**Background**
Builders of packaging and sheet-handling machines want thin panels loaded from racks while an operator works at the same machine. They need a sealed six-axis collaborative robot arm on a floor stand, with a vacuum gripper for sheets, as one unit to fit into their own cells. The maker is a robot builder with machining, sheet metal, welding, electronics and test in house, and regular suppliers of castings, forgings, mouldings, extrusions, coatings and drive parts.

**Goals**
- Carry 10 kg, centred at the tool flange's face.
- With the flange facing down, reach 1,000 mm from the base's axis at any flange height from 600 to 1,500 mm.
- Base turn ±180°. First three axes 110°/s, last two 220°/s, 4 m/s² at the flange.
- Repeat within 0.1 mm.
- Grip sheets 400 mm wide and 450 to 600 mm long, within 80 mm of each end: 2 kg flat or 1.5 kg on edge, with a safety factor of 2 at 4 m/s².
- Keep hold of the sheet if power or air fails.
- 1,000 units a year.

**Constraints**
- No fence: ISO 10218-1 applies. The arm stops at a contact force of 150 N, and one fault must not disable contact sensing. The gripper survives 150 N on any one suction point.
- Arm sealed to IP67.
- Average supply 1 kW. A separate cabinet holds the safety controller and one 200 V servo amplifier an axis.
- Stand's foot within 500 × 500 mm, on concrete that may be drilled. Whole unit at most 160 kg.
- Tool flange to ISO 9409-1-50-4-M6.
- One Ethernet line, eight signal wires and two air lines run inside from base to wrist, with M12 X-coded, M8 and M5 connections at both ends.

# The design

## Reaching the rack

1. **Links of 700 and 500 mm.** The flange stands 170 mm from the wrist-bend axis, so in the brief's window the wrist works between 770 and 1,670 mm above the floor. I put the shoulder near the middle, at 1,215 mm: a 940 mm stand and 275 mm of base and turret. The farthest wrist point is then 1,087 mm from the shoulder. Links of 600 and 500 mm would reach it with the elbow only 18° from straight, where the arm can hardly move outward. With 700 and 500 mm the elbow keeps 51° of bend.

2. **Upper arm 200 mm to the side.** With both links in one plane, the forearm would hit the upper arm on folding. Here the elbow housing brings the forearm back over the base, and with the wrist on the far side, the folded forearm's end cap passes the upper arm's tube with about 60 mm between them. The price is a sideways moment on the joints.

3. **An offset wrist.** Three wrist axes through one point would need belts or a fork round drive 5. I keep every drive on its own axis and set axis 6 off by 162 mm. Drive 5's end cover reaches 134.5 mm from the forearm's axis, and drive 6's tail, 52 mm across, begins at 136 mm.

## Holding 10 kg at full stretch

4. **Hollow strain wave gears with frameless motors.** A planetary gear with one arcminute of play would move the flange 0.4 mm at 1.37 m, four times the allowed error. A strain wave gear has almost no play and leaves a bore for the cables. A 20-bit encoder on each output resolves 0.008 mm at that radius.

5. **Drive sizes.** The payload loads the shoulder with 10 × 9.81 × 1.37 = 134 N m, and the links add an estimated 235 N m. A size 32 gear allows an average of 281 N m, so the shoulder takes size 40. Its motor gives 4.3 × 160 × 0.6 = 412.8 N m.

| Axis | Gear, ratio | Needed, N m (estimate) | Lasting / peak, N m |
|---|---|---|---|
| 1 base | 32, 160:1 | 110 at 4 m/s² | 230 / 484 |
| 2 shoulder | 40, 160:1 | 370 | 412 / 647 |
| 3 elbow | 25, 160:1 | 135 | 139 / 229 |
| 4 forearm roll | 20, 160:1 | 34 | 64 / 120 |
| 5 wrist bend | 20, 100:1 | 25 | 43 / 107 |
| 6 flange | 17, 100:1 | by tool | 16 / 70 |

   Axis 6 holds 10 kg up to 16 / 98 = 0.16 m off its axis. The gears' crossed roller bearings carry the links; their ratings are to be confirmed with the supplier.

6. **Spring-applied brakes.** They hold without current during waits, which helps the 1 kW average. The shoulder's gives 4 × 160 = 640 N m, 1.7 times the load.

## Feeling a hand on the arm

7. **A torque sensor in each joint.** Motor current alone would be simpler, but the shoulder gear's drag is 1.05 × 160 = 168 N m at the output, while 150 N at 1.37 m makes 205 N m. The drag would hide most of a touch. So a spoked disc after each gear measures what reaches the link. Opposite spokes form one gauge bridge, which gives two channels, each with its own electronics on the joint's board.

8. **Two sensor materials.** On axes 1 and 4 the spokes also carry a large tilting moment, with an estimated 300 MPa at their roots. The sensors of sizes 32 and 20 (axes 1, 4 and 5) are therefore 42CrMo4; the other three are 7075, which gives more signal.

## A skin that keeps water out

9. **Six hollow castings in A356.** Welded tubes and rings would need machining after welding and leave long seams to seal. Cored gravity die casting gives bowls, necks and screw bosses in one piece. Walls are 6 to 11 mm. In the upper arm, 116 mm across with an 8 mm wall, 370 N m makes under 6 MPa, so stiffness and casting set the wall.

10. **Lip seals at the seams, sponge under the lids.** Each seam has a fluororubber lip seal on the gear's flange. Six ABS caps, a forearm cover, the connector panel and the floor cover close the openings. Solid rubber would bow the lids between screws, so all nine gaskets are silicone sponge, squeezed by a third down to steel limiters or spacers. Two membrane vents level the pressure.

## Lines through six turning joints

11. **One harness through the bores.** A stainless sleeve lines each bore, 28, 23 or 16 mm inside. One clip in each cast link and a grommet at the flange hold the harness, so each free length twists in one joint only. On axis 1, 210° over 0.62 m is 339° a metre. Splices lie under the clips.

12. **No hard stops.** Four axes turn through more than 360°, which a fixed stop can't allow. The safety controller limits all six.

13. **Vacuum through an inner air line.** A hose outside would need loops at base, elbow and wrist. With no fence, a caught loop could pull at the operator or tear off and drop the sheet, and the joints could turn only as far as the hose follows. A third hose inside has no room in the forearm's 14 mm bundle. So the gripper's vacuum takes one of the two air lines, and short 6 mm hoses join it to the ejector on the stand and to the manifold, with no joint between their ends. The other line stays free, and a buyer's tool that takes the gripper's place on the flange has both. The price is about 4 m of thin 4 mm hose: how fast the cups grip and let go through it, and whether a cup off the sheet draws enough air to shut its valve, is to be tested. The ejector's vacuum switch, at the far end of that hose, changes before the cups do, so the arm must wait after it, for a time to be found in the same test.

## Stand and sheet gripper

14. **An anchored steel stand.** Standing free, 148 kg on a 450 mm foot resists 148 × 9.81 × 0.225 = 327 N m, less than the stretched arm's 370 N m. Four M16 anchors hold it: the shoulder's peak pulls two of them with 647 / (2 × 0.415) = 780 N each, a small part of what an M16 takes in sound concrete. The 250 mm square tube with a 6 mm wall and its two 15 mm plates weigh about 76 kg.

15. **Four 30 mm cups on slotted arms.** At 24 N each they hold 96 N. With friction of 0.5 and a factor of 2 that carries 96 / (2 × (9.81 + 4 / 0.5)) = 2.7 kg flat and 96 / (2 × (9.81 + 4) / 0.5) = 1.7 kg on edge. The cups stand 294 mm apart across the sheet, and the slots set them 330 to 538 mm apart along it.

16. **7075 plates, 6 mm thick.** With a cup set farthest out, 150 N bends its arm at the rail's edge to 150 × 126 / 114 = 166 MPa.

17. **Ejector on the stand.** This keeps 0.7 kg off the wrist. Its non-return valve holds the vacuum when air or power fails.

## Making 1,000 a year

- Castings: cored, milled at seats and rims, tapped, painted.
- Caps and forearm cover: moulded ABS. Gaskets: die-cut.
- Motor housings, end covers, shafts and sensors: turned, then drilled or milled. Sleeves: drawn tube with turned seats.
- Flange housing, tool flange, tool adapter and cup stems: turned. Tool block and manifold: sawn, then milled.
- Panel, floor cover and gripper plates: laser-cut.
- Stand: cut, welded and powder-coated; its top is tapped and reamed after welding.
- Bought: gears, frameless motors, brakes, encoders, bearings, seals, connectors, ejector and cups.

## Assembly and service

1. Weld, coat and anchor the stand.
2. Build each drive on the bench: shaft and rotor, housing and stator, brake, encoder and sleeve, end cover. Screws let it come apart again.
3. Pin and gauge each sensor, and screw it into the link that it turns.
4. Lower drive 1 into the base's neck, lay the harness through the floor, close the floor and bolt the base down.
5. Add turret and upper arm, then elbow and forearm as one unit, then the wrist with the flange unit. Tighten the hub screws through the cap openings, and axis 6's through the open flange end, and draw the harness on.
6. Fit the tool flange, clip and earth the other castings, close panel, cover and caps, and test for leaks.
7. Mount gripper and vacuum line; calibrate.

For service, a cap or cover comes off to reach a link's sensor board, plugs and clip; axis 6's board lies behind the tool flange. The base's clip is reached through its floor, with the arm off the stand.

## Check against the brief

- **10 kg payload:** to be tested. By estimate every drive holds it, but the elbow has only 3% in hand, less than the links' masses are known to, and the gears' bearings are still to be confirmed. Before release the links beyond the elbow must be weighed and, if they are over the estimate, lightened, or the elbow given a larger drive. At full stretch a load centred more than about 40 mm beyond the flange must be lighter.
- **Reach:** met; 1,126 mm at 600 mm height and 1,122 mm at 1,500 mm.
- **Base turn:** met; ±210°, and no line crosses a joint outside the arm.
- **Speeds:** set at 130, 130 and 180°/s, and 250°/s for the last two. Motors run at up to 4,800 rpm; to be tested.
- **Acceleration:** to be tested. The shoulder needs about 480 of its 647 N m.
- **Repeatability:** to be tested.
- **Sheets:** sizes met; masses met by calculation, 2.7 and 1.7 kg at a friction of 0.5. On edge, 1.5 kg needs at least 0.43, to be measured on the buyer's panels.
- **Hold on failure:** provided for; holding time, and the valve of a cup off the sheet, to be tested.
- **150 N stop, ISO 10218-1:** to be tested. The steel sensors give only 0.4 to 0.5 mV/V at peak torque. That one fault can't disable the sensing isn't shown: a joint's two channels share a disc, a board and a 12 V feed, whose faults must be analysed before release.
- **150 N on a cup:** along the cup's axis, the arm (166 MPa) and the X plate (at most 150 × 307 / 324 = 142 MPa) hold by calculation, as 7075-T6 yields above 450 MPa; the slotted rail between them, and a sideways knock, are to be tested.
- **IP67:** to be tested, also after the sponge has crept.
- **1 kW average:** to be tested. Lifting at full stretch and speed briefly takes 370 × 2.27 / 0.6 = 1,400 W.
- **Foot and mass:** 450 mm square, met; 138 kg by estimate, to be weighed.
- **Flange and user lines:** met; four M6 threads on a 50 mm circle within a 63 mm pilot, and an M12 X-coded, an eight-pin M8 and two M5 connections at each end; while the gripper is on, its vacuum takes one of the two air lines.
- **Separate cabinet:** met; the motors are wound for 200 V, and each has its own cable.
- **1,000 a year:** the processes suit it; not costed.

Still open are the harness' twisting life, the first castings' soundness and the suppliers' figures for gear drag.

design.py (build123d, millimetres) builds the pieces and their assembly, and ends with product, the parts list, where each made piece names the folder of its shop programs. Its other words: bodies: what moves as one, the first standing still; joins: how the copies of a body hold; joints: a tree, each at 0 in the pose drawn; couples: gears, screws, belts and cables; cables: drawn only; order: each copy with the way it comes from, and how far; show: about six seconds of the product at work; stands: false if it is held, hung or bolted down; mounted: what a wall, door or bench holds; yearly: how many are made in a year; spec: the ratings, loads, sizes and flows of such a product; drives: what moves each axis; tools: tool points with their payload; tolerances: datums, sizes and fits that matter, by piece. Part 1 of 4:

FILE: design.py
"""Sealed six-axis collaborative arm for 10 kg, on a pedestal, with a four-cup suction frame for sheets."""

import functools
import math
from collections import defaultdict
from types import SimpleNamespace as Sizes

from build123d import *


# ---------------------------------------------------------------- axes
SHOULDER_HEIGHT, UPPER_ARM, FOREARM, WRIST_OFFSET, FLANGE_FACE = 275, 700, 500, 162, 170
POSE = (4, 0, -90, 6, 90, 0)  # from upper arm upright, forearm level, flange forward
RANGE = (210, 180, 290, 210, 180, 210)
SPEED = (130, 130, 180, 180, 250, 250)
SEAM_GAP = 1

# ---------------------------------------------------------------- fits and threads
PITCH = {2.5: 0.45, 3: 0.5, 4: 0.7, 5: 0.8, 6: 1, 12: 1.75}
CLEARANCE = {2.5: 2.9, 3: 3.4, 4: 4.5, 5: 5.5, 6: 6.6, 12: 13.5}
HEAD = {2.5: 4.5, 3: 5.5, 4: 7, 5: 8.5, 6: 10, 12: 18}  # ISO 4762
KEY = {2.5: 2, 3: 2.5, 4: 3, 5: 4, 6: 5, 12: 10}
COUNTERBORE = {4: 8, 5: 10, 6: 11}
KEYED = (45, 135, 225, 305)  # four screws, one out of step: what they hold fits one way only
SLIP, RIM_PLAY, BOND, LEAD_IN = 0.04, 0.12, 0.05, 0.5  # play of a pilot, of a torque sensor's rim and of a bonded seat; chamfer
RING_DEPTH, RING_WIDTH = 0.8, 1.4  # an O-ring's groove, times its cord
EDGE_BREAK = 0.5  # on the cut edges that a hand meets

# ---------------------------------------------------------------- drives
# What sits behind a motor; the two largest motors share it, and so do the two smallest.
# brake: diameter, length, N m, grams. sleeve: diameter of its seats, bore. throat: of the guide on its head.
REAR_85 = Sizes(size=85, shaft_bore=34, bearing=(40, 52, 7), tail=39, brake=(80, 14, 4, 380), pcd=72, m=3, screw=35, encoder=56, sleeve=(30, 28), throat=24, sleeve_bearing=(30, 37, 4))
REAR_70 = Sizes(size=70, shaft_bore=29, bearing=(35, 47, 7), tail=34, brake=(70, 14, 1.5, 260), pcd=62, m=3, screw=35, encoder=48, sleeve=(25, 23), throat=23, sleeve_bearing=(25, 32, 4))
REAR_50 = Sizes(size=50, shaft_bore=20, bearing=(25, 32, 4), tail=24.5, brake=(52, 11, 0.5, 115), pcd=44, m=2.5, screw=30, encoder=33, sleeve=(18, 16), throat=16, sleeve_bearing=(18, 24, 4))
# input: the pilot, thickness, bolt circle, thread and screws of the gear's input flange. cable, core: the drive's cable and one of its cores.
MOTOR_100 = Sizes(od=100, stack=27, coil=6, gap_d=75, bore=62, torque=4.3, peak=12, grams=(760, 330), housing=107, flange=124, pcd=116, m=4, screw=12, spigot=105, cord=2,
                  input=54, input_t=5, input_pcd=81, input_m=3, input_screw=8, cable=5.4, core=1.5, rear=REAR_85)
MOTOR_85 = Sizes(od=85, stack=23, coil=5.5, gap_d=63, bore=51, torque=2.4, peak=6.7, grams=(460, 190), housing=92, flange=114, pcd=105, m=4, screw=12, spigot=90, cord=2,
                 input=44, input_t=5, input_pcd=69, input_m=3, input_screw=8, cable=5.4, core=1.5, rear=REAR_85)
MOTOR_70 = Sizes(od=70, stack=21, coil=5, gap_d=51, bore=40, torque=1.45, peak=4.1, grams=(312, 130), housing=76, flange=89, pcd=83, m=3, screw=12, spigot=74, cord=1.5,
                 input=35, input_t=5, input_pcd=57, input_m=3, input_screw=8, cable=4.8, core=1.3, rear=REAR_70)
MOTOR_60 = Sizes(od=60, stack=16, coil=4.5, gap_d=43, bore=33, torque=0.8, peak=2.2, grams=(180, 78), housing=65, flange=77, pcd=71, m=2.5, screw=12, spigot=64, cord=1,
                 input=25, input_t=4, input_pcd=48, input_m=2.5, input_screw=6, cable=4.2, core=1.1, rear=REAR_50)
MOTOR_50 = Sizes(od=50, stack=14, coil=4, gap_d=35, bore=27, torque=0.42, peak=1.2, grams=(114, 44), housing=55, flange=67, pcd=61, m=2.5, screw=12, spigot=54, cord=1,
                 input=25, input_t=4, input_pcd=40, input_m=2.5, input_screw=6, cable=4.2, core=1.1, rear=REAR_50)
MOTORS, REARS = (MOTOR_100, MOTOR_85, MOTOR_70, MOTOR_60, MOTOR_50), (REAR_85, REAR_70, REAR_50)
AIR_GAP, ROTOR_OVERHANG, SLOTS, POLES = 0.6, 2, 18, 20
COIL_RIM, STATOR_SHOULDER, COIL_ROOM = 2.5, 0.8, 2  # the potted end windings stay 1.7 or more from all metal round them
INPUT_GAP, INPUT_PILOT, INPUT_SCREWS = 0.5, 2.5, 6
MOTOR_FLANGE, MOTOR_SPIGOT, LEAD_HOLE, SHAFT_FLAT = 6, 3, 6, 1
BRAKE_PLATE, BRAKE_ROOM, BRAKE_LIFT = 1.5, 2.5, 0.15  # the friction plate, the disc's room behind it, and the released disc's gap on each side
FLAT_RUN, HUB_FLOAT = 1, 2  # the shaft's flat runs so far past the brake, and the disc's hub ends so far before the encoder ring
BEARING_PRESS, BEARING_SLIDE, SPRING_ROOM, SPRING_FREE, BEARING_LIP = 0.01, 0.025, 1.5, 2.5, 1.5  # k5 on the shaft; the outer ring slides under its spring
SKIRT, SKIRT_STEP = 1.5, 1.8  # brake, reader and end cover each have a skirt, so thick and long, on a step of the piece before
ENCODER_RING, READING_GAP, READER_FLOOR, RING_SCREW = 4, 0.5, 2.5, (2.5, 4)
READER = ENCODER_RING + 2 * READING_GAP + READER_FLOOR
END_FLANGE, END_WALL, END_LIP, END_ROUND = ENCODER_RING + 2 * READING_GAP, 2.5, 3, 2
SLEEVE_STEP, SLEEVE_PRESS, SLEEVE_SEAT = 0.5, 0.03, 7  # the last: the height in the gear at which the sleeve's shoulder stops
SOCKET, SOCKET_EAR, SOCKET_EAR_T = (10, 8, 12), (8.5, -3.5), 2  # motor socket, 2 x 3 poles at a pitch of 3: wide, high, long
ENCODER_PLUG, ENCODER_PLUG_ANGLE = (4.5, 8.5, 4), 30
EARTH_ANGLE, LUGS, TOOTHED_WASHER = 110, {3: (5.7, 5.2, 7), 4: (8, 7, 15)}, (4.3, 8, 0.5)  # a lug by its screw: ring, start of the barrel, its end
LUG_T, LUG_BARREL = 0.75, 3.3
SLEEVE_PROUD, GUIDE_WALL, GUIDE_LIP, GUIDE_FLANGE, GUIDE_PRESS, GROMMET_PRESS = 2.5, 1.5, 1.8, 32, 0.04, 0.2
# The harness is held once in each link: by a P-clip of this bore and, in the flange unit, by a grommet. The clip is DIN 3016's, with a band of 9 for M4.
BUNDLES = {"base": 18, "turret": 18, "upper arm": 16, "elbow": 16, "forearm": 14, "wrist": 14, "flange": 13}
CLIP_BAND, CLIP_T, CLIP_LINER, CLIP_LIP, CLIP_REACH = 9, 0.6, 1.5, 1, 6.5  # the last: from the bundle to the screw
BUS, TIE_T, TIE_WIDTH, TIE_EYE, TIE_REACH = 2.6, 1, 2.5, 6, 12  # the sensor bus, and the tie that holds its stub on a board's screw

# Hollow strain wave units of the high-torque series, each with its torque sensor and the seat that takes it. They are ordered with a motor seat in the input cover,
# a tapped input flange, a ring groove in the flange and a pin slot in flange and output; sizes 20 and 17 also with a body as wide as their motor's flange.
# Size 40 is the standard unit, whose body of 140 holds the circular spline of 135; only its flange is turned down from 175 and drilled for M5.
GEAR_40 = Sizes(size=40, od=162, flange=14, pcd=149, m=5, screw=25, body=140, depth=40, out_z=30, bore=46, shaft=55, o_ring=(156, 1.5),
                out_d=118, out_pcd=88, out_n=12, out_m=6, out_screw=16, pin=6, pilot=50, grams=(4900, 1690, 470), motor=MOTOR_100,
                t=13, hub=102, rim=139, rim_pcd=152, rim_n=12, spoke=27, slot=10, corner=3.5, dowel=4, seal=4, ring=19)
GEAR_32 = Sizes(size=32, od=147, flange=11, pcd=132, m=5, screw=20, body=115, depth=32.5, out_z=25, bore=36, shaft=44, o_ring=(140, 1.5),
                out_d=97, out_pcd=72, out_n=12, out_m=5, out_screw=16, pin=6, pilot=50, grams=(3110, 1020, 330), motor=MOTOR_85,
                t=12, hub=86, rim=122, rim_pcd=135, rim_n=12, spoke=26, slot=10, corner=3.5, dowel=4, seal=4, ring=17)
GEAR_25 = Sizes(size=25, od=115, flange=9, pcd=102, m=4, screw=16, body=90, depth=27.5, out_z=21, bore=29, shaft=35, o_ring=(108, 1.5),
                out_d=76, out_pcd=57, out_n=12, out_m=4, out_screw=12, pin=5, pilot=38, grams=(1450, 490, 180), motor=MOTOR_70,
                t=10, hub=69, rim=95, rim_pcd=105, rim_n=12, spoke=19, slot=7, corner=2.5, dowel=4, seal=4, ring=14)
GEAR_20 = Sizes(size=20, od=95, flange=8, pcd=84, m=3, screw=14, body=78, depth=25.5, out_z=19, bore=21, shaft=26, o_ring=(89, 1),
                out_d=62, out_pcd=46, out_n=8, out_m=4, out_screw=12, pin=4, pilot=30, grams=(1040, 300, 125), motor=MOTOR_60,
                t=8, hub=57, rim=79, rim_pcd=87, rim_n=8, spoke=14, slot=5, corner=2.5, dowel=3, seal=4, ring=12)
GEAR_17 = Sizes(size=17, od=84, flange=8, pcd=74, m=3, screw=14, body=68, depth=25.5, out_z=19, bore=20, shaft=25, o_ring=(79, 1),
                out_d=56, out_pcd=42, out_n=6, out_m=4, out_screw=12, pin=4, pilot=30, grams=(690, 215, 100), motor=MOTOR_50,
                t=8, hub=53, rim=72, rim_pcd=78, rim_n=8, spoke=11, slot=5, corner=2.5, dowel=3, seal=3, ring=12)
GEARS, GEAR_SCREWS = (GEAR_40, GEAR_32, GEAR_25, GEAR_20, GEAR_17), 12
GEAR_TORQUES = {  # by size and ratio, in N m: rated at 2000 rpm, largest average, repeated peak
    (40, 160): (294, 451, 647), (32, 160): (178, 281, 484), (25, 160): (87, 140, 229), (20, 160): (52, 64, 120), (20, 100): (52, 64, 107), (17, 100): (31, 51, 70)}
EFFICIENCY, MESH_EFFICIENCY = {100: 0.65, 160: 0.6}, 0.9  # of a whole unit at its rated torque, by ratio; of its teeth alone
GEAR_DRAG = {40: 1.05, 32: 0.67, 25: 0.47, 20: 0.32, 17: 0.24}  # N m at the input that a sealed hollow unit takes unloaded
OUTPUT_RECESS, OUTPUT_THREAD, MOTOR_THREAD = 3, 9, 7
PIN_PROUD, PIN_SLOT_DEPTH, PIN_PLAY = 4, 6, 0.02
PIN_OVER, PIN_HOLE_UNDER = 0.01, 0.01  # the hub's pin is m6 (ISO 8734), pressed into a hole of the torque sensor that is reamed under size
HUB_STEP, HUB_SPIGOT, SPOKES, DOWEL_LENGTH, DOWEL_PROUD, DOWEL_HOLE = 1, 2.5, 4, 10, 5, 6
SEAL_Z, SEAL_WIDTH, SEAL_PRESS, SEAL_LIP = 1.5, 5, 0.15, 0.5  # the last two: oversize of the case and bite of the lip, on the radius
GAUGE = (3, 0.3, 4)
BOARD_OD, BOARD_ID, BOARD_T, BOARD_SCREWS, STANDOFF = 62, 28, 1.6, 22, 5  # the last two: radius, height
BOARD_SLOT, BOARD_TURN, BOARD_PLUG_HEIGHT = 6.5, 10, 4  # through the slot the board comes off the harness, one line at a time
BUS_PLUG, BRIDGE_PLUG = (0, 26), (20.6, 13)  # the second bridge's socket lies opposite

# ---------------------------------------------------------------- joints: the gear's seat in the link that holds it, z toward the link that it turns
# nose: how far that seat stands out past the seam. r: the two links' radii at the seam.
JOINTS = (
    Sizes(gear=GEAR_32, ratio=160, seat=(0, 0, -116), z=(0, 0, 1), x=(0, 1, 0), nose=0, r=(84, 90), holds="base", turns="turret"),
    Sizes(gear=GEAR_40, ratio=160, seat=(0, -116, 0), z=(0, -1, 0), x=(0, 0, 1), nose=6, r=(89, 89), holds="turret", turns="upper arm"),
    Sizes(gear=GEAR_25, ratio=160, seat=(0, -104, 0), z=(0, -1, 0), x=(-1, 0, 0), nose=0, r=(68, 67), holds="elbow", turns="upper arm"),
    Sizes(gear=GEAR_20, ratio=160, seat=(121, 0, 0), z=(-1, 0, 0), x=(0, 1, 0), nose=0, r=(63, 66), holds="forearm", turns="elbow"),
    Sizes(gear=GEAR_20, ratio=100, seat=(0, 33, 0), z=(0, -1, 0), x=(-1, 0, 0), nose=26, r=(57, 57), holds="wrist", turns="forearm"),
    Sizes(gear=GEAR_17, ratio=100, seat=(103, 0, 0), z=(1, 0, 0), x=(0, 1, 0), nose=32, r=(55, 48), holds="wrist", turns="flange"),
)
SEAT_SHIFT = {(0, "base"): (0, 0, SHOULDER_HEIGHT), (2, "upper arm"): (0, 0, UPPER_ARM), (4, "forearm"): (FOREARM, 0, 0), (5, "wrist"): (0, WRIST_OFFSET, 0)}

# ---------------------------------------------------------------- caps: rim radius, height, screws; at: the seat on the link
CAP_WALL, CAP_SCREW, CAP_SEAT, CAP_WELL, CAP_INSET, CAP_THREAD, CAP_LEAN, CAP_SKIRT = 3, 4, 4, 9, 7, 8, 18, 2
RIM_WIDTH, RIM_DEPTH, RIM_THREAD = 13, 14, 9
RIM_CORED, RIM_HAUNCH, RIM_BOSS = 8, 4, 11  # between the bosses of its screws a rim is cored out to this depth, so that it is no heavy place
GASKET, GASKET_FITTED, SPONGE, SPONGE_FITTED = 2.4, 1.6, 3, 2  # under the metal lids and under the plastic ones; all of sponge, which a lid can hold down between its screws
# A steel limiter round each screw takes its load, lands on the casting and sets the gasket's squeeze: bore, shank, flange, its thickness
LIMITERS, LIMITER_PRESS, LIMITER_ROOM, PANEL_SPACER = {3: (3.3, 4.5, 6.2, 0.6), 4: (4.4, 6, 8.5, 0.8)}, 0.08, 0.4, 7
LID_SCREWS = {3: 10, 4: 14}  # lengths
LEDGE_WIDTH, LEDGE_INSET = 12, 19  # ledges inside the rim, at a cap's angles, take the link's earth screw and its harness clip, so far in


def slanted(origin, way, toward, angle, x):
    """A plane whose normal leans from one direction toward another."""
    return Plane(origin, x_dir=x, z_dir=Vector(way) * math.cos(math.radians(angle)) + Vector(toward) * math.sin(math.radians(angle)))


TUBE_Y = -200
CAPS = {
    "Turret": Sizes(link="turret", r=99, h=50, n=6, ledges=(0, 120), at=slanted((0, 0, 0), (0, 0, 1), (0, 1, 0), 45, (1, 0, 0)).offset(30)),
    "Shoulder": Sizes(link="upper arm", r=75, h=50, n=4, ledges=(0, 180), at=slanted((0, -255, 0), (0, -1, 0), (0, 0, -1), 22, (1, 0, 0))),
    "Upper arm": Sizes(link="upper arm", r=61, h=40, n=4, ledges=(), at=slanted((0, -250, UPPER_ARM), (0, -1, 0), (0, 0, 1), 20, (1, 0, 0))),
    "Elbow": Sizes(link="elbow", r=85, h=44, n=6, ledges=(0, 180), at=slanted((0, 0, 0), (-1, 0, 0), (0, 1, 0), 45, (0, 0, 1)).offset(21)),
    "Forearm": Sizes(link="forearm", r=49, h=28, n=4, ledges=(), at=slanted((FOREARM + 4, -48, 0), (0, -1, 0), (1, 0, 0), 14, (0, 0, 1))),
    "Wrist": Sizes(link="wrist", r=70, h=106, n=4, ledges=(0, 90), at=slanted((-14, WRIST_OFFSET - 2, 0), (-1, 0, 0), (0, 1, 0), 18, (0, 0, 1)).offset(30)),
}

# ---------------------------------------------------------------- cast links
WALLS, DRAFT = {"base": 11, "turret": 8, "upper arm": 8, "elbow": 7, "forearm": 6, "wrist": 6}, 2
HAUNCH, SLIM_HAUNCH = 0.6, 0.2  # the slope behind a seat's ring; the second where the forearm's ring lies close to the cap's rim
BOWL_BULGE, BAND, BAND_GROOVE = 4, 8, 0.8  # on turret and elbow a second line runs beside each seam
BOWLS = {  # depth of the bowl under the cap, the two joints, where their axes meet, blend radius
    "turret": Sizes(cap="Turret", depth=80, joints=(0, 1), centre=(0, 0, 0), root=(85, 83), blend=18),
    "elbow": Sizes(cap="Elbow", depth=66, joints=(2, 3), centre=(0, 0, 0), root=(70, 68), blend=20),
    "wrist": Sizes(cap="Wrist", depth=71, joints=(4, 5), centre=(0, WRIST_OFFSET, 0), root=(57, 56), blend=10),
}
UPPER_TUBE = ((25, 59), (300, 58), (UPPER_ARM - 10, 48))  # along, radius
UPPER_BLEND, FOREARM_BLEND = 12, 8
FOREARM_TUBE = ((173, 55), (310, 46.5), (FOREARM, 41.5))
HATCH_X, HATCH, HATCH_R, HATCH_SCREWS, HATCH_GAP, HATCH_WELL = 248, (102, 54), 10, (54, 40), 0.4, 7
HATCH_Y, HATCH_WINDOW, HATCH_FLOOR, HATCH_THREAD, HATCH_BOSS, COVER_WALL, COVER_SEAT = -35, (64, 28), 4, 7, 10, 2.5, 2
HATCH_OPENING, HATCH_EARTH = (88, 29), (38, 0)  # the gasket's opening leaves the earth screw free
CLIP_BOSS, CLIP_BOSS_DEPTH = (14, -9), 58  # the forearm's clip stands on a boss of the far wall, so deep behind the window

FOOT, FOOT_T, FOOT_R, BOLT_SQUARE, BOLT_SPOT, BOLT_SEAT, FOOT_DOWELS = 231, 20, 18, 196, 27, 19, 208
BASE_SHOULDER, BASE_SQUARE, BASE_CONE, BASE_NECK, BASE_SCOOP, BASE_FLOOR = 114, (224, 184), (133, 94), 88, 25, 14
BASE_BLEND, BASE_FIELD, BASE_FIELD_Z, BASE_FIELD_DEPTH = 3, (84, 48), 60, 1  # the oval field in the side
FLOOR_OPENING, FLOOR_RECESS, FLOOR_RECESS_DEPTH, FLOOR_RING, FLOOR_PCD, FLOOR_COVER_T = 130, 156, 6.5, 18, 143, 2
BASE_EARTH, BASE_LEDGE, BASE_SPOT = (56, 215), (13, 27), 16  # radius and angle; the ledge's two heights
BOX_FACE, BOX_WIDTH, BOX_HEIGHT = -121, 156, 111
PANEL, PANEL_T, PANEL_Z, PANEL_R, PANEL_WINDOW, WINDOW_R = (144, 96), 4, 59, 6, (116, 72), 7
WINDOW_DEPTH, PANEL_THREAD, FOOT_DOWEL_DEPTH = 16, 7, 12
FOOT_SLOT = (10, 8 + SLIP)  # one dowel places the base; the other only clocks it, in a slot that points at the first
PANEL_SCREWS, PANEL_EARTH, EARTH_WASHER = [(u, v) for u in (-65, 14, 65) for v in (-42, 42)], (65, 18), (4.3, 12, 1)
PANEL_HOLES = [*PANEL_SCREWS, PANEL_EARTH]
CONNECTOR, CONNECTOR_CUT, CONNECTOR_SCREWS, CONNECTOR_INSERT = (80, 43), (52.2, 35), (70, 32), (51, 34)
CONNECTOR_AT, CONNECTOR_T, CONNECTOR_HEIGHT, HOOD, GLAND = (-25, -10), 4, 25, (60, 43, 52), (30, 18, 31)  # the gland: diameter, length, height on the hood
PORTS = {  # thread, pitch, across flats, height, diameter of the round part
    "Ethernet socket": Sizes(m=16, pitch=1.5, flats=18, height=14, d=14, grams=16),
    "IO socket": Sizes(m=10, pitch=1, flats=12, height=11, d=9, grams=10),
    "Air port": Sizes(m=8, pitch=1, flats=10, height=7, d=8, grams=7),
    "Open air port": Sizes(m=8, pitch=1, flats=10, height=7, d=8, grams=7),  # takes the vacuum line's elbow
    "Vent plug": Sizes(m=12, pitch=1.5, flats=15, height=8, d=14, grams=12),
    "Test plug": Sizes(m=8, pitch=1, flats=10, height=4, d=9, grams=5),
}
PORT_THREAD, PORT_TAP = 7, 5
PANEL_PORTS = [("Ethernet socket", (26, -5)), ("IO socket", (47, -25)), ("Air port", (-52, 25)), ("Open air port", (-40, 30)), ("Vent plug", (-23, 28)), ("Vent plug", (-4, 28)),
               ("Test plug", (48, 31))]

# ---------------------------------------------------------------- flange unit, along axis 6 from axis 5
HOUSING_END, PORT_X, PORT_FLAT, PORT_FLAT_START = 158, 147, 43, 134  # the flats leave room for the Ethernet socket's hexagon to turn, in its wrench
WRIST_PORTS = [("Ethernet socket", (0, 1, 0), 0), ("IO socket", (0, 0, -1), 0), ("Air port", (0, 0, -1), -14), ("Open air port", (0, 0, -1), 14)]
FLANGE_SCREWS, FLANGE_THREAD, COUNTERSINK, FLANGE_SPIGOT, FLANGE_CORD, FLANGE_DOWEL = 85, 8, 9, 4, 1.5, 3
SPIGOT_RELIEF = (26, 2.5)  # a step in the spigot, from the axis and deep, passes the Ethernet socket by 1.5 and stops short of the O-ring
ISO_PILOT, ISO_RECESS, ISO_DEPTH, ISO_PCD, ISO_M, ISO_THREAD, ISO_PIN_DEPTH = 63, 31.5, 6, 50, 6, 10, 8  # ISO 9409-1-50-4-M6

# ---------------------------------------------------------------- pedestal
PEDESTAL, COLUMN, COLUMN_WALL, COLUMN_R, TOP_PLATE, PLATE_T = 940, 250, 6, 12, 310, 15
FLOOR_PLATE, ANCHOR_SQUARE, ANCHOR_HOLE, TOP_DOWEL_DEPTH = 450, 380, 18, 9
EJECTOR, EJECTOR_X, EJECTOR_Z, EJECTOR_SCREWS = (70, 170, 56), 76, 730, 186
EJECTOR_PORTS, EJECTOR_VALVE = (25, 65, 105), (26, 15, 10)  # air, signals and vacuum, from the top; each of its two solenoid valves

# ---------------------------------------------------------------- suction frame
ADAPTER_D, ADAPTER_T, ADAPTER_RECESS, BLOCK_SCREWS = 100, 14, 5, 56
BLOCK, BLOCK_LENGTH, BLOCK_R, BLOCK_POCKET = 80, 60, 4, (64, 54)
FRAME_T, RAIL_Z, RAIL_WIDTH, RAIL_SLOT, SLOT_WIDTH = 6, 132, 22, 236, 5.5
X_WAIST, X_NOTCH, X_TIP, X_SCREW = 46, 54, (74, 124), 98
CUP_Y, CUP_Z, ARM_WIDTH, ARM_LENGTH, ARM_SLOTS, ARM_SLOT = 147, 222, 30, 152, 14, (30, 140)
STEM_D, STEM_FRONT, STEM_THREAD, STEM_REAR, STEM_TAIL = 16, 32, 16, 32, 9.5
STEM_BORE, STEM_PORT, STEM_TAP = 4.2, 10, 7
CUP_D, CUP_H, CUP_NECK, CUP_WALL, CUP_POST, CUP_FOLD, CUP_HEX, CUP_HEX_H, CUP_BORE, CUP_THREAD = 30, 26, 6, 2, 8, 27.6, 14, 5, 3.5, 7.5
G18, G18_PITCH, G18_CORE = 9.73, 0.907, 8.8  # G1/8
MANIFOLD, MANIFOLD_PORTS, MANIFOLD_SCREWS, MANIFOLD_THREAD = (34, 50, 15), 17, 32, 6
HOSE = 6

UP = (Align.CENTER, Align.CENTER, Align.MIN)
DOWN = (Align.CENTER, Align.CENTER, Align.MAX)


# ================================================================ sketches and features that many pieces share
def upright(at):
    """The plane in which a half section (radius, height) about the z axis of `at` is drawn."""
    return Plane(at.origin, x_dir=at.x_dir, z_dir=-at.y_dir)


def half_section(points, at=Plane.XY):
    with BuildSketch(upright(at)) as section:
        with BuildLine():
            Polyline(*points, close=True)
        make_face()
    return section.sketch


def turn(points, at=Plane.XY, mode=Mode.ADD):
    """Revolves a half section into the part that is being built."""
    return revolve(half_section(points, at), Axis(at.origin, at.z_dir), mode=mode)


def annulus(inner, outer, z0, z1):
    """Half section of a plain ring, by its diameters."""
    return [(inner / 2, z0), (outer / 2, z0), (outer / 2, z1), (inner / 2, z1)]


def circle_of(pcd, n):
    """n places on a bolt circle, half a step off the x axis."""
    return [polar(pcd / 2, 180 * (2 * k + 1) / n) for k in range(n)]


def keyed_circle(pcd):
    return [polar(pcd / 2, angle) for angle in KEYED]


def polar(r, angle):
    return r * math.cos(math.radians(angle)), r * math.sin(math.radians(angle))


def corners(w, h):
    return [(i * w / 2, j * h / 2) for i, j in ((1, 1), (-1, 1), (-1, -1), (1, -1))]


def drilled_depth(depth, pitch):
    """How deep the tap drill goes for a blind thread."""
    return depth + math.ceil(2 * pitch + 0.4)


@functools.cache
def tapped(m, depth):
    """A blind thread below z = 0, with the rest of its drilled hole."""
    core, end = (m - PITCH[m]) / 2, -drilled_depth(depth, PITCH[m])
    with BuildPart() as hole:
        turn([(0, 0), (m / 2, 0), (m / 2, -depth), (core, -depth), (core, end), (0, end)])
    return hole.part


def tap_holes(at, spots, m, depth):
    with Locations(*[at.location * Pos(*spot) for spot in spots]):
        add(tapped(m, depth), mode=Mode.SUBTRACT)


def holes(at, spots, d, depth):
    with Locations(*[at.location * Pos(*spot) for spot in spots]):
        Cylinder(d / 2, depth, align=DOWN, mode=Mode.SUBTRACT)


def break_rim(at, r):
    """Chamfers the outer edge of a round face, with a pointed cutter that runs 1 outside it."""
    turn([(r - EDGE_BREAK - 1, 1), (r + EDGE_BREAK + 3, 1), (r + 1, -EDGE_BREAK - 1)], at, Mode.SUBTRACT)


def both_faces(plate):
    """The edges of a flat piece's two faces."""
    return plate.edges().group_by(Axis.Z)[0] + plate.edges().group_by(Axis.Z)[-1]


def blend_edges(part):
    """The edges along which two bodies of a casting cut each other."""
    count = defaultdict(int)
    for face in part.faces():
        for edge in face.edges():
            count[edge] += 1 if face.geom_type != GeomType.PLANE else 9
    return [edge for edge, n in count.items() if n == 2 and edge.geom_type == GeomType.BSPLINE]


def radius_of(tube, x):
    """A tube's radius, on the parabola through its three stations."""
    return sum(r * math.prod((x - b) / (a - b) for b, _ in tube if b != a) for a, r in tube)


# ================================================================ joints as the links see them
def seat(k, link):
    """The gear's seat of joint k in a link's own coordinates."""
    joint = JOINTS[k]
    return Plane(Vector(joint.seat) + Vector(SEAT_SHIFT.get((k, link), (0, 0, 0))), x_dir=joint.x, z_dir=joint.z)


def mouth(k, link):
    """A link's end at joint k: its face at the seam, z pointing out of the link."""
    joint, at = JOINTS[k], seat(k, link)
    holds = joint.holds == link
    face = at.offset(-joint.nose) if holds else Plane(at.offset(SEAM_GAP - joint.nose).origin, x_dir=at.x_dir, z_dir=-at.z_dir)
    gear = joint.gear
    recess = joint.nose - SEAM_GAP + gear.out_z + HUB_STEP + gear.t
    return Sizes(at=face, link=link, gear=gear, holds=holds, nose=joint.nose, r=joint.r[not holds], recess=recess, seal=joint.nose - SEAM_GAP + SEAL_Z + SEAL_WIDTH,
                 ring=max(gear.ring - joint.nose, 8) if holds else recess + gear.ring, thread=gear.screw - min(gear.flange, gear.t) + 1.5,
                 haunch=SLIM_HAUNCH if link == "forearm" and not holds else HAUNCH)


def ring_section(end):
    """The thick ring that a casting has behind a seam."""
    inner = end.gear.body if end.holds else end.gear.rim
    return [(0, end.nose + 1), (end.r + 1, end.nose + 1), (end.r + 1, -end.ring - end.haunch * (end.r + 1 - inner / 2)), (inner / 2, -end.ring), (0, -end.ring)]


def bore_section(end, stock=0.0):
    """The bores behind a seam; with stock, as they are cored."""
    gear, c, back = end.gear, LEAD_IN, -end.ring - 3
    if end.holds:
        r, top = gear.body / 2 - stock, end.nose
        return [(0, top), *([(r, top)] if stock else [(r + c, top), (r, top - c)]), (r, back), (0, back)]
    seal, pilot, rim = gear.od / 2 + gear.seal, (gear.od + 1) / 2, gear.rim / 2
    if stock:
        return [(0, 0), (pilot - stock, 0), (pilot - stock, stock + 0.5 - end.recess), (rim, stock - end.recess), (rim, back), (0, back)]
    return [(0, 0), (seal + c, 0), (seal, -c), (seal, -end.seal), (pilot + c, -end.seal), (pilot, -end.seal - c), (pilot, -end.recess), (rim, -end.recess), (rim, back), (0, back)]


def machine_end(end):
    """Chamfer, nose, bores, threads and dowel hole of a link's end."""
    gear = end.gear
    break_rim(end.at, end.r)
    if end.holds and end.nose:
        turn(annulus(gear.body, gear.od, 0, end.nose), end.at)
    turn(bore_section(end), end.at, Mode.SUBTRACT)
    if end.holds:
        tap_holes(end.at.offset(end.nose), circle_of(gear.pcd, GEAR_SCREWS), gear.m, end.thread)
        holes(end.at.offset(end.nose), [(gear.pcd / 2, 0)], gear.dowel, DOWEL_HOLE)
    else:
        floor = end.at.offset(-end.recess)
        tap_holes(floor, circle_of(gear.rim_pcd, gear.rim_n), gear.m, end.thread)
        holes(floor, [(gear.rim_pcd / 2, 0)], gear.dowel, DOWEL_HOLE)


def cap_screws(cap):
    return circle_of(2 * (cap.r - CAP_INSET), cap.n)


def cap_threads(cap):
    """The rim screws, and one on each ledge."""
    return cap_screws(cap) + [polar(cap.r - LEDGE_INSET, angle) for angle in cap.ledges]


def ledge(cap, angle, top):
    with BuildPart() as body:
        with BuildSketch(cap.at.offset(-RIM_DEPTH)):
            SlotCenterPoint(polar(cap.r - (LEDGE_INSET + RIM_WIDTH) / 2, angle), polar(cap.r - LEDGE_INSET, angle), LEDGE_WIDTH)
        extrude(amount=RIM_DEPTH + top)
    return body.part


def ends_of(link):
    return [mouth(k, link) for k, joint in enumerate(JOINTS) if link in (joint.holds, joint.turns)]


def caps_of(link):
    return [cap for cap in CAPS.values() if cap.link == link]


# ================================================================ outer and inner bodies of the castings; wall = 0 gives the outer one
def bowl(cap, depth, wall):
    r, depth = cap.r + BOWL_BULGE - wall, depth - wall
    line = [(cap.r - wall, 0), (r, -12), (r - 6, -depth / 2), (0.7 * r, -0.88 * depth), (0.3 * r, -depth)]
    with BuildPart() as body:
        with BuildSketch(upright(Plane(cap.at.origin, x_dir=cap.at.y_dir, z_dir=cap.at.z_dir))):
            with BuildLine():
                Spline(*line)
                Polyline(line[-1], (0, -depth), (0, 0), line[0])
            make_face()
        revolve(axis=Axis(cap.at.origin, cap.at.z_dir))
    return body.part


def neck(end, length, root, wall, cut):
    """A neck from its seam to the point where the two axes meet, rounded off behind it."""
    r = root - wall
    with BuildPart() as body:
        with BuildSketch(upright(Plane(end.at.origin, x_dir=cut.z_dir - end.at.z_dir * cut.z_dir.dot(end.at.z_dir), z_dir=end.at.z_dir))):
            with BuildLine():
                Polyline((0, -length - 0.6 * r), (0, 0), (end.r - wall, 0), (r, -length))
                ThreePointArc((r, -length), (0.8 * r, -length - 0.35 * r), (0, -length - 0.6 * r))
            make_face()
        revolve(axis=Axis(end.at.origin, end.at.z_dir))
        split(bisect_by=cut, keep=Keep.BOTTOM)
    return body.part


def corner_body(link, wall):
    """Turret, elbow or wrist: two necks that grow out of a bowl."""
    shape = BOWLS[link]
    cap = CAPS[shape.cap]
    with BuildPart() as body:
        add(bowl(cap, shape.depth, wall))
        for k, root in zip(shape.joints, shape.root):
            end = mouth(k, link)
            add(neck(end, (end.at.origin - Vector(shape.centre)).length, root, wall, cap.at.offset(-8)))
        if not wall:
            fillet(blend_edges(body.part), shape.blend)
            for k, root in zip(shape.joints, shape.root) if link != "wrist" else ():
                end = mouth(k, link)
                r = end.r + (root - end.r) * BAND / (end.at.origin - Vector(shape.centre)).length
                turn([(r - BAND_GROOVE, -BAND), (r - BAND_GROOVE + BAND / 2, -BAND / 2), (r - BAND_GROOVE + BAND / 2, -1.5 * BAND)], end.at, Mode.SUBTRACT)
    return body.part


def barrel(end, cap, wall):
    """A joint's barrel, from the round seam to the slanted seat of its cap."""
    start, way = end.at.origin, -end.at.z_dir
    length = (cap.at.origin - start).dot(way)
    aside = cap.at.origin - start - way * length
    with BuildPart() as body:
        for along, share in ((0, 0), (0.2, 0.005), (0.4, 0.06), (0.6, 0.24), (0.8, 0.56), (1, 1)):
            with BuildSketch(Plane(start + way * length * along + aside * share, x_dir=cap.at.x_dir, z_dir=way * (1 - share) + cap.at.z_dir * share)):
                Circle(end.r + (cap.r - end.r) * share - wall)
        loft()
    return body.part


def tube_body(stations, at, wall, root=None):
    first, last = stations[0][0], stations[-1][0]
    line = [(radius_of(stations, x) - wall, x) for x in (first + (last - first) * k / 6 for k in range(7))]
    start = [(0, root[0]), (root[1] - wall, root[0])] if root else [(0, first)]
    with BuildPart() as body:
        with BuildSketch(upright(at)):
            with BuildLine():
                Spline(*line)
                Polyline(line[-1], (0, last), *start, line[0])
            make_face()
        revolve(axis=Axis(at.origin, at.z_dir))
    return body.part


def upper_arm_body(wall):
    with BuildPart() as body:
        add(tube_body(UPPER_TUBE, Plane((0, TUBE_Y, 0), x_dir=(0, 1, 0), z_dir=(0, 0, 1)), wall))
        add(barrel(mouth(1, "upper arm"), CAPS["Shoulder"], wall))
        add(barrel(mouth(2, "upper arm"), CAPS["Upper arm"], wall))
        if not wall:
            fillet(blend_edges(body.part), UPPER_BLEND)
    return body.part


HATCH_AT = Plane((HATCH_X, HATCH_Y, 0), x_dir=(1, 0, 0), z_dir=(0, -1, 0))
CLIP_BOSS_AT = HATCH_AT.offset(-CLIP_BOSS_DEPTH)


def forearm_body(wall):
    root = mouth(3, "forearm")
    with BuildPart() as body:
        add(tube_body(FOREARM_TUBE, Plane.YZ, wall, (root.at.origin.X, root.r)))
        add(barrel(mouth(4, "forearm"), CAPS["Forearm"], wall))
        if not wall:
            fillet(blend_edges(body.part), FOREARM_BLEND)
    return body.part


def base_body(wall):
    """A pyramid with rounded corners on a square foot, the neck above it and the connector box behind."""
    end, floor = mouth(0, "base"), BASE_FLOOR if wall else FOOT_T
    rise = (BASE_SHOULDER - floor) / (BASE_SHOULDER - FOOT_T)
    with BuildPart() as body:
        for z, side in ((floor, BASE_SQUARE[1] + (BASE_SQUARE[0] - BASE_SQUARE[1]) * rise), (BASE_SHOULDER - wall, BASE_SQUARE[1])):
            with BuildSketch(Plane.XY.offset(z)):
                Rectangle(side - 2 * wall, side - 2 * wall)
        loft(ruled=True)
        turn([(0, floor), (BASE_CONE[0] - wall, floor), (BASE_CONE[1] - wall, BASE_SHOULDER - wall), (0, BASE_SHOULDER - wall)], mode=Mode.INTERSECT)
        with Locations(*[(x, y, floor) for x, y in corners(BOLT_SQUARE + 4, BOLT_SQUARE + 4)]):  # scoops over the foot bolts
            Cone(BASE_SCOOP + 0.8 * wall, BASE_SCOOP + 0.8 * wall + 6, BASE_SHOULDER, align=UP, mode=Mode.SUBTRACT)
        if not wall:
            with BuildSketch():
                RectangleRounded(FOOT, FOOT, FOOT_R)
            extrude(amount=FOOT_T, taper=DRAFT)
        turn([(0, BASE_SHOULDER - wall), (BASE_NECK - wall, BASE_SHOULDER - wall), (end.r - wall, end.at.origin.Z), (0, end.at.origin.Z)])
        if not wall:
            fillet(body.edges().filter_by(lambda edge: edge.geom_type == GeomType.CIRCLE and abs(edge.radius - BASE_NECK) < 0.01), BASE_BLEND)
        inset = 11 if wall else 0
        with BuildSketch(Plane.XY.offset(inset * 1.5)):
            with Locations((BOX_FACE - 5.5 + 1.45 * inset, 0)):
                RectangleRounded(90, BOX_WIDTH + 4 - 2 * inset, 8, align=(Align.MIN, Align.CENTER))
        extrude(amount=BOX_HEIGHT - 2.3 * inset, taper=DRAFT)
    return body.part


@functools.cache
def outer_body(link):
    return {"base": base_body, "upper arm": upper_arm_body, "forearm": forearm_body}.get(link, functools.partial(corner_body, link))(0)


@functools.cache
def inner_body(link):
    """The hollow of a casting, less the rings behind its seams and under its caps."""
    with BuildPart() as room:
        add({"base": base_body, "upper arm": upper_arm_body, "forearm": forearm_body}.get(link, functools.partial(corner_body, link))(WALLS[link]))
        for end in ends_of(link):
            turn(ring_section(end), end.at, Mode.SUBTRACT)
        if link == "turret":  # room for drive 2 over the ring of joint 1
            end = mouth(1, link)
            body, flange, cover = end.gear.body / 2 + 1.5, end.gear.motor.flange / 2 + 2.5, end.nose - end.gear.depth
            turn([(0, -end.ring), (body, -end.ring), (body, cover - 2), (flange, cover - MOTOR_FLANGE - 2), (flange, cover - MOTOR_FLANGE - 14), (0, cover - MOTOR_FLANGE - 14)], end.at, Mode.ADD)
        if link == "base":  # bosses over the dowel holes; the opening in the floor, with its ring and the earth's ledge
            holes(Plane.XY.offset(FOOT_T), FOOT_DOWEL_SPOTS, 18, FOOT_T)
            turn([(0, 0), (FLOOR_RECESS / 2 + 8, 0), (FLOOR_RECESS / 2 + 8, BASE_FLOOR), (FLOOR_RECESS / 2, FLOOR_RING), (0, FLOOR_RING)], mode=Mode.SUBTRACT)
            Cylinder(FLOOR_OPENING / 2, FLOOR_RING, align=UP)
            with BuildSketch(Plane.XY.offset(BASE_LEDGE[0])):
                SlotCenterPoint(polar(FLOOR_OPENING / 2 - 2, BASE_EARTH[1]), polar(*BASE_EARTH), LEDGE_WIDTH)
            extrude(amount=BASE_LEDGE[1] - BASE_LEDGE[0], mode=Mode.SUBTRACT)
        if link == "forearm":  # floor and screw bosses under the side cover, and the clip's boss
            with BuildSketch(HATCH_AT.offset(-HATCH_FLOOR)):
                RectangleRounded(HATCH[0] + 10, HATCH[1] + 22, HATCH_R + 5)
            extrude(amount=20, mode=Mode.SUBTRACT)
            holes(HATCH_AT, [*corners(*HATCH_SCREWS), HATCH_EARTH], HATCH_BOSS, HATCH_THREAD + 5)
            holes(CLIP_BOSS_AT, [CLIP_BOSS], LEDGE_WIDTH, 25)
        for cap in caps_of(link):
            inner = cap.r - RIM_WIDTH
            turn([(inner, 2), (cap.r + 8, 2), (cap.r + 8, -RIM_CORED - RIM_HAUNCH), (inner, -RIM_CORED)], cap.at, Mode.SUBTRACT)
            with BuildSketch(cap.at):  # bosses for the screws, run out to the wall
                with PolarLocations(cap.r - CAP_INSET + RIM_BOSS / 2, cap.n, start_angle=180 / cap.n):
                    SlotCenterToCenter(RIM_BOSS, RIM_BOSS)
            extrude(amount=-RIM_DEPTH, mode=Mode.SUBTRACT)
            for angle in cap.ledges:
                add(ledge(cap, angle, 1), mode=Mode.SUBTRACT)
    return room.part


@functools.cache
def cast_link(link):
    """A hollow casting with its ends and cap seats machined. The small radii of its inside corners are left off"""
    with BuildPart() as casting:
        add(outer_body(link))
        add(inner_body(link), mode=Mode.SUBTRACT)
        for end in ends_of(link):
            machine_end(end)
        for cap in caps_of(link):
            break_rim(cap.at, cap.r)
            tap_holes(cap.at, cap_threads(cap), CAP_SCREW, RIM_THREAD)
    return casting.part


PANEL_AT = Plane((BOX_FACE, 0, PANEL_Z), x_dir=(0, -1, 0), z_dir=(-1, 0, 0))
FOOT_DOWEL_SPOTS = [(0, FOOT_DOWELS / 2), (0, -FOOT_DOWELS / 2)]
FLOOR_AT, FLOOR_SCREWS = Plane((0, 0, FLOOR_RECESS_DEPTH), x_dir=(1, 0, 0), z_dir=(0, 0, -1)), circle_of(FLOOR_PCD, 8)
BASE_EARTH_AT = Plane((*polar(*BASE_EARTH), BASE_LEDGE[0] + 1), x_dir=polar(-1, BASE_EARTH[1]), z_dir=(0, 0, -1))
BASE_LEAN = (BASE_SQUARE[0] - BASE_SQUARE[1]) / 2 / (BASE_SHOULDER - FOOT_T)
FIELD_AT = Plane((0, BASE_LEAN * (BASE_FIELD_Z - FOOT_T) - BASE_SQUARE[0] / 2, BASE_FIELD_Z), x_dir=(1, 0, 0), z_dir=(0, -1, BASE_LEAN))


def foot_slot():
    with BuildSketch() as slot:
        with Locations(FOOT_DOWEL_SPOTS[1]):
            SlotOverall(*FOOT_SLOT, rotation=90)
    return slot.sketch


@functools.cache
def make_base():
    with BuildPart() as base:
        add(cast_link("base"))
        split(bisect_by=PANEL_AT, keep=Keep.BOTTOM)
        chamfer({edge for axis in (Axis.Z, Axis.X) for edge in base.faces().sort_by(axis)[0].outer_wire().edges()}, EDGE_BREAK)  # underside and panel face
        with BuildSketch(PANEL_AT):
            RectangleRounded(*PANEL_WINDOW, WINDOW_R)
        extrude(amount=-WINDOW_DEPTH, mode=Mode.SUBTRACT)
        tap_holes(PANEL_AT, PANEL_HOLES, 4, PANEL_THREAD)
        holes(Plane.XY.offset(FOOT_T), corners(BOLT_SQUARE, BOLT_SQUARE), BOLT_SPOT, FOOT_T - BOLT_SEAT)
        holes(Plane.XY.offset(FOOT_T), corners(BOLT_SQUARE, BOLT_SQUARE), CLEARANCE[12], FOOT_T)
        holes(Plane.XY.offset(FOOT_DOWEL_DEPTH), FOOT_DOWEL_SPOTS[:1], 8, FOOT_DOWEL_DEPTH)
        extrude(foot_slot(), amount=FOOT_DOWEL_DEPTH, dir=(0, 0, 1), mode=Mode.SUBTRACT)
        Cylinder(FLOOR_RECESS / 2, FLOOR_RECESS_DEPTH, align=UP, mode=Mode.SUBTRACT)
        tap_holes(FLOOR_AT, FLOOR_SCREWS, 4, CAP_THREAD)
        holes(BASE_EARTH_AT.offset(2), [(0, 0)], BASE_SPOT, 2)
        tap_holes(BASE_EARTH_AT, [(0, 0)], 4, CAP_THREAD)
        with BuildSketch(FIELD_AT):
            SlotOverall(*BASE_FIELD)
        extrude(amount=-BASE_FIELD_DEPTH, mode=Mode.SUBTRACT)
        with BuildSketch(FIELD_AT):  # its chamfer
            SlotOverall(*[size + 2 * EDGE_BREAK for size in BASE_FIELD])
        extrude(amount=-EDGE_BREAK, taper=45, mode=Mode.SUBTRACT)
    return base.part


@functools.cache
def make_floor_cover(gasket=False):
    with BuildPart() as cover:
        with BuildSketch():
            Circle(FLOOR_RECESS / 2 - 0.5)
            with Locations(*FLOOR_SCREWS):
                Circle((PANEL_SPACER if gasket else CLEARANCE[4]) / 2, mode=Mode.SUBTRACT)
            if gasket:
                Circle(FLOOR_OPENING / 2, mode=Mode.SUBTRACT)
        extrude(amount=GASKET if gasket else FLOOR_COVER_T)
    return cover.part


@functools.cache
def make_turret():
    return cast_link("turret")


@functools.cache
def make_upper_arm():
    return cast_link("upper arm")


@functools.cache
def make_elbow_housing():
    return cast_link("elbow")


@functools.cache
def make_forearm():
    with BuildPart() as forearm:
        add(cast_link("forearm"))
        with BuildSketch(HATCH_AT):
            RectangleRounded(*HATCH, HATCH_R)
        extrude(amount=20, mode=Mode.SUBTRACT)
        chamfer([edge for edge in forearm.edges(Select.LAST) if max((edge @ 0).Y, (edge @ 1).Y) < HATCH_Y - EDGE_BREAK and abs((edge % 0.5).Y) < 0.9], EDGE_BREAK)  # the recess' mouth
        with BuildSketch(HATCH_AT):
            SlotOverall(*HATCH_WINDOW)
        extrude(amount=-HATCH_FLOOR, mode=Mode.SUBTRACT)
        tap_holes(HATCH_AT, corners(*HATCH_SCREWS), 3, HATCH_THREAD)
        tap_holes(HATCH_AT, [HATCH_EARTH], 4, CAP_THREAD)
        tap_holes(CLIP_BOSS_AT, [CLIP_BOSS], 4, CAP_THREAD)
    return forearm.part


@functools.cache
def make_wrist_housing():
    return cast_link("wrist")


# ================================================================ caps, covers and gaskets
def dome(cap, wall):
    """A cap's outer body or, with its wall, the room under it: an ellipsoid that leans in from a low skirt."""
    lean = math.radians(CAP_LEAN)
    a, b = cap.r / math.cos(lean), (cap.h - CAP_SKIRT) / (1 - math.sin(lean))
    rim = math.asin((b - cap.h + CAP_SKIRT) / (b - wall))
    line = [((a - wall) * math.cos(t), cap.h - b + (b - wall) * math.sin(t)) for t in (rim + (math.pi / 2 - rim) * k / 8 for k in range(9))]
    with BuildPart() as body:
        with BuildSketch(Plane.XZ):
            with BuildLine():
                Spline(*line, tangents=((-a * math.sin(rim), b * math.cos(rim)), (-1, 0)))
                Polyline(line[-1], (0, 0), (line[0][0] + 0.04, 0), line[0])
            make_face()
        revolve(axis=Axis.Z)
    return body.part


def cap_wells(cap, wall):
    """The pockets of the rim screws, open to the outside; with a wall, the plastic round them."""
    with BuildPart() as wells:
        with BuildSketch(Plane.XY.offset(CAP_SEAT if not wall else -1)):
            with PolarLocations(cap.r - CAP_INSET + 10, cap.n, start_angle=180 / cap.n):
                SlotCenterToCenter(20, CAP_WELL + 2 * wall)
        extrude(amount=cap.h, taper=-1.5)
    return wells.part


@functools.cache
def cap_room(name):
    cap = CAPS[name]
    with BuildPart() as room:
        add(dome(cap, CAP_WALL))
        add(cap_wells(cap, CAP_WALL - 0.5), mode=Mode.SUBTRACT)
    return room.part


@functools.cache
def make_cap(name):
    cap = CAPS[name]
    with BuildPart() as part:
        add(dome(cap, 0))
        add(cap_room(name), mode=Mode.SUBTRACT)
        add(cap_wells(cap, 0), mode=Mode.SUBTRACT)
        holes(Plane.XY.offset(CAP_SEAT), cap_screws(cap), LIMITERS[CAP_SCREW][1], CAP_SEAT)
    return part.part


@functools.cache
def make_cap_gasket(name):
    cap = CAPS[name]
    with BuildPart() as gasket:
        with BuildSketch():
            Circle(cap.r - 0.5)
            Circle(cap.r - 2 * CAP_INSET + 0.5, mode=Mode.SUBTRACT)
            with Locations(*cap_screws(cap)):
                Circle((LIMITERS[CAP_SCREW][1] + LIMITER_ROOM) / 2, mode=Mode.SUBTRACT)
        extrude(amount=SPONGE)
    return gasket.part


def cover_body(wall):
    """The piece of the forearm's skin that the side cover takes or, with its wall, the room under it."""
    inset = 2 * (HATCH_GAP + wall)
    with BuildPart() as body:
        with BuildSketch():
            RectangleRounded(HATCH[0] - inset, HATCH[1] - inset, HATCH_R - inset / 2)
        extrude(amount=20, taper=1)
        add(tube_body(FOREARM_TUBE, Plane((-HATCH_X, 0, HATCH_Y - SPONGE_FITTED), x_dir=(0, 0, -1), z_dir=(1, 0, 0)), wall), mode=Mode.INTERSECT)
        with Locations(*corners(*HATCH_SCREWS)):
            if wall:
                Cone(HATCH_WELL / 2 + 2, HATCH_WELL / 2 + 2.4, 15, align=UP, mode=Mode.SUBTRACT)
            else:
                Cylinder(LIMITERS[3][1] / 2, COVER_SEAT, align=UP, mode=Mode.SUBTRACT)
                with Locations((0, 0, COVER_SEAT)):
                    Cone(HATCH_WELL / 2, HATCH_WELL / 2 + 0.4, 15, align=UP, mode=Mode.SUBTRACT)
        if wall:  # the cover's inside corners
            fillet(body.edges() - body.faces().sort_by(Axis.Z)[0].edges(), wall / 2)
    return body.part


def make_forearm_cover():
    with BuildPart() as cover:
        add(cover_body(0))
        add(cover_body(COVER_WALL), mode=Mode.SUBTRACT)
    return cover.part

def make_forearm_cover_gasket():
    with BuildPart() as gasket:
        with BuildSketch():
            RectangleRounded(HATCH[0] - 2 * HATCH_GAP, HATCH[1] - 2 * HATCH_GAP, HATCH_R - HATCH_GAP)
            RectangleRounded(*HATCH_OPENING, HATCH_R / 2, mode=Mode.SUBTRACT)
            with Locations(*corners(*HATCH_SCREWS)):
                Circle((LIMITERS[3][1] + LIMITER_ROOM) / 2, mode=Mode.SUBTRACT)
        extrude(amount=SPONGE)
    return gasket.part


CONNECTOR_SPOTS = [(CONNECTOR_AT[0] + u, CONNECTOR_AT[1] + v) for u, v in corners(*CONNECTOR_SCREWS)]


@functools.cache
def make_connector_panel(gasket=False):
    with BuildPart() as panel:
        with BuildSketch():
            RectangleRounded(*PANEL, PANEL_R)
            with Locations(*PANEL_HOLES):
                Circle((PANEL_SPACER if gasket else CLEARANCE[4]) / 2, mode=Mode.SUBTRACT)
            if gasket:
                RectangleRounded(*PANEL_WINDOW, WINDOW_R, mode=Mode.SUBTRACT)
            else:
                with Locations(CONNECTOR_AT):
                    RectangleRounded(*CONNECTOR_CUT, 2, mode=Mode.SUBTRACT)
                with Locations(*CONNECTOR_SPOTS):
                    Circle(4 / 2, mode=Mode.SUBTRACT)
                for name, spot in PANEL_PORTS:
                    with Locations(spot):
                        Circle(PORTS[name].m / 2, mode=Mode.SUBTRACT)
        extrude(amount=GASKET if gasket else PANEL_T)
    return panel.part


# ================================================================ the drives' made pieces
def motor_levels(motor):
    """Heights in a motor, whose z = 0 is the gear's input cover; each but front, wall and lead is the rear face of what it names."""
    coupling = -INPUT_GAP - motor.input_t
    flange = coupling - motor.input_m
    front = flange - motor.input_m - COIL_ROOM - motor.coil
    back = front - motor.stack
    wall = back - motor.coil - COIL_ROOM
    rear = wall - motor.rear.bearing[2] - SPRING_ROOM - BEARING_LIP
    brake = rear - motor.rear.brake[1]
    reader = brake - READER
    return Sizes(coupling=coupling, flange=flange, front=front, back=back, wall=wall, lead=wall + LEAD_HOLE / 2 + 0.5, rear=rear, brake=brake,
                 tail=brake - READING_GAP - ENCODER_RING, reader=reader, cover=reader - END_FLANGE, end=reader - END_FLANGE - motor.rear.sleeve_bearing[2])


def skirt_step(rear, z):
    """The step for the next piece's skirt, at a rear face z."""
    r = (rear.brake[0] - SLIP) / 2 - SKIRT
    return [(r, z + SKIRT_STEP), (r, z + 0.3), (r - 0.3, z)]


def skirt(rear):
    """A skirt in front of z = 0, from the inside out."""
    r = rear.brake[0] / 2
    return [(r - SKIRT, 0), (r - SKIRT, SKIRT - 0.3), (r - SKIRT + 0.3, SKIRT), (r - 0.3, SKIRT), (r, SKIRT - 0.3)]


def motor_housing_sections(motor):
    """Outside and inside of a motor housing, as (radius, z) from the gear's end."""
    z, c, seat_r = motor_levels(motor), LEAD_IN, (motor.rear.bearing[1] + BEARING_SLIDE) / 2
    outside = [(motor.spigot / 2 - c, MOTOR_SPIGOT), (motor.spigot / 2 - SLIP / 2, MOTOR_SPIGOT - c), (motor.spigot / 2 - SLIP / 2, 0), (motor.flange / 2, 0),
               (motor.flange / 2, -MOTOR_FLANGE), (motor.housing / 2, -MOTOR_FLANGE), (motor.housing / 2, z.rear + SKIRT_STEP + c), (motor.housing / 2 - c, z.rear + SKIRT_STEP),
               *skirt_step(motor.rear, z.rear)]
    bore, step = (motor.od + BOND) / 2, motor.od / 2 - STATOR_SHOULDER
    inside = [(bore + c, MOTOR_SPIGOT), (bore, MOTOR_SPIGOT - c), (bore, z.back), (step, z.back), (step, z.wall), (seat_r + c, z.wall), (seat_r, z.wall - c),
              (seat_r, z.rear + BEARING_LIP), (seat_r - 3, z.rear + BEARING_LIP), (seat_r - 3, z.rear)]
    return outside, inside


def lead_hole(motor):
    """The leads leave in a glass sleeve, which the stator's potting fixes in this hole."""
    return Plane((0, motor.housing / 2, motor_levels(motor).lead), z_dir=(0, 1, 0))


def make_motor_housing(motor):
    outside, inside = motor_housing_sections(motor)
    z = motor_levels(motor)
    with BuildPart() as housing:
        turn(outside + inside[::-1])
        holes(Plane.XY, keyed_circle(motor.pcd), CLEARANCE[motor.m], MOTOR_FLANGE)
        holes(Plane.XY, [polar(motor.pcd / 2, EARTH_ANGLE)], 3, MOTOR_FLANGE)
        holes(Plane.XY.offset(z.wall), keyed_circle(motor.rear.pcd), motor.rear.m, z.wall - z.rear)
        holes(lead_hole(motor), [(0, 0)], LEAD_HOLE, 8)
    return housing.part


def input_flange(motor):
    """The diameter of the two flanges that join motor and gear; their screws stand outside the rotor."""
    return motor.input_pcd + HEAD[motor.input_m] + 1.5


def motor_shaft_sections(motor):
    """Outside and inside of a motor shaft, from the flange that is screwed to the gear's input."""
    z, c, rear = motor_levels(motor), LEAD_IN, motor.rear
    flange, rotor, journal, tail = input_flange(motor) / 2, (motor.bore - BOND) / 2, (rear.bearing[0] + BEARING_PRESS) / 2, (rear.tail - BOND) / 2
    shoulder, collar, ring = z.front + ROTOR_OVERHANG, min(journal + 1.5, rotor), (rear.tail - SLIP / 2) / 2 - SLEEVE_STEP
    relief = [(rotor, z.wall + 2), (collar, z.wall + 2)] if collar < rotor else []
    outside = [(flange - c, z.coupling), (flange, z.coupling - c), (flange, z.flange), (rotor + 2, z.flange), (rotor + 2, shoulder), (rotor, shoulder), *relief, (collar, z.wall),
               (journal, z.wall), (journal, z.wall - rear.bearing[2]), (tail, z.wall - rear.bearing[2] - 1), (tail, z.brake - READING_GAP), (ring, z.brake - READING_GAP),
               (ring, z.tail + 0.3), (ring - 0.3, z.tail)]
    floor = z.back if motor.bore - motor.input >= 5 else z.flange - c  # the larger shafts are hollowed under the rotor
    inside = [(motor.input / 2 + c, z.coupling), (motor.input / 2, z.coupling - c), (motor.input / 2, floor), (rear.shaft_bore / 2, floor), (rear.shaft_bore / 2, z.tail)]
    return outside, inside


def make_motor_shaft(motor):
    outside, inside = motor_shaft_sections(motor)
    z, tail = motor_levels(motor), motor.rear.tail
    with BuildPart() as shaft:
        turn(outside + inside[::-1])
        holes(Plane.XY.offset(z.coupling), circle_of(motor.input_pcd, INPUT_SCREWS), CLEARANCE[motor.input_m], motor.input_m)
        with Locations((tail / 2 - SHAFT_FLAT, 0, z.tail)):  # flat for the brake's hub and the encoder ring's screw
            Box(5, tail, z.rear + FLAT_RUN - z.tail, align=(Align.MIN, Align.CENTER, Align.MIN), mode=Mode.SUBTRACT)
    return shaft.part


def end_cover_sections(rear):
    """Outside and inside of the cover that guards the output ring, carries the sleeve's bearing and gives the harness a fixed mouth; z = 0 lies on the reader."""
    c, r, chamber, seat_r = LEAD_IN, rear.brake[0] / 2, rear.encoder / 2 + 0.7, (rear.sleeve_bearing[1] - BEARING_PRESS) / 2
    floor, hump, mouth_r = -END_FLANGE - rear.sleeve_bearing[2], rear.encoder / 2 + END_WALL, rear.sleeve[1] / 2
    outside = [*skirt(rear)[3:], (r, c - END_FLANGE), (r - c, -END_FLANGE), (hump, -END_FLANGE), (hump, -END_FLANGE - 1), (rear.sleeve_bearing[1] / 2 + END_WALL, floor - END_LIP)]
    inside = [*skirt(rear)[2::-1], (chamber, 0), (chamber, -END_FLANGE), (seat_r + 0.3, -END_FLANGE), (seat_r, -END_FLANGE - 0.3), (seat_r, floor), (seat_r - 1, floor),
              (seat_r - 1, floor - c), (mouth_r + 0.3, floor - c), (mouth_r, floor - c - 0.3), (mouth_r, floor - END_LIP)]
    return outside, inside


def socket_spot(rear):
    return 0, rear.brake[0] / 2 - 2


def end_cover_threads(rear):
    """(spot, thread) for the motor socket and, on the largest cover, for the base's harness clip."""
    return [((SOCKET_EAR[0], socket_spot(rear)[1] + SOCKET_EAR[1]), 2.5)] + [((rear.pcd / 2, 0), 4)] * (rear is REAR_85)


def make_end_cover(rear):
    outside, inside = end_cover_sections(rear)
    with BuildPart() as cover:
        turn(outside + inside[::-1])
        fillet(cover.edges().group_by(Axis.Z)[0].sort_by(SortBy.RADIUS)[0], END_ROUND)
        holes(Plane.XY, keyed_circle(rear.pcd), CLEARANCE[rear.m], END_FLANGE)
        for spot, m in end_cover_threads(rear):
            holes(Plane.XY, [spot], m, END_FLANGE)
    return cover.part


def sleeve_top(gear):
    """The sleeve lines the whole bore, and stands proud of the torque sensor."""
    return gear.out_z + HUB_STEP + gear.t + SLEEVE_PROUD


def sleeve_length(gear):
    return sleeve_top(gear) + gear.depth - motor_levels(gear.motor).end
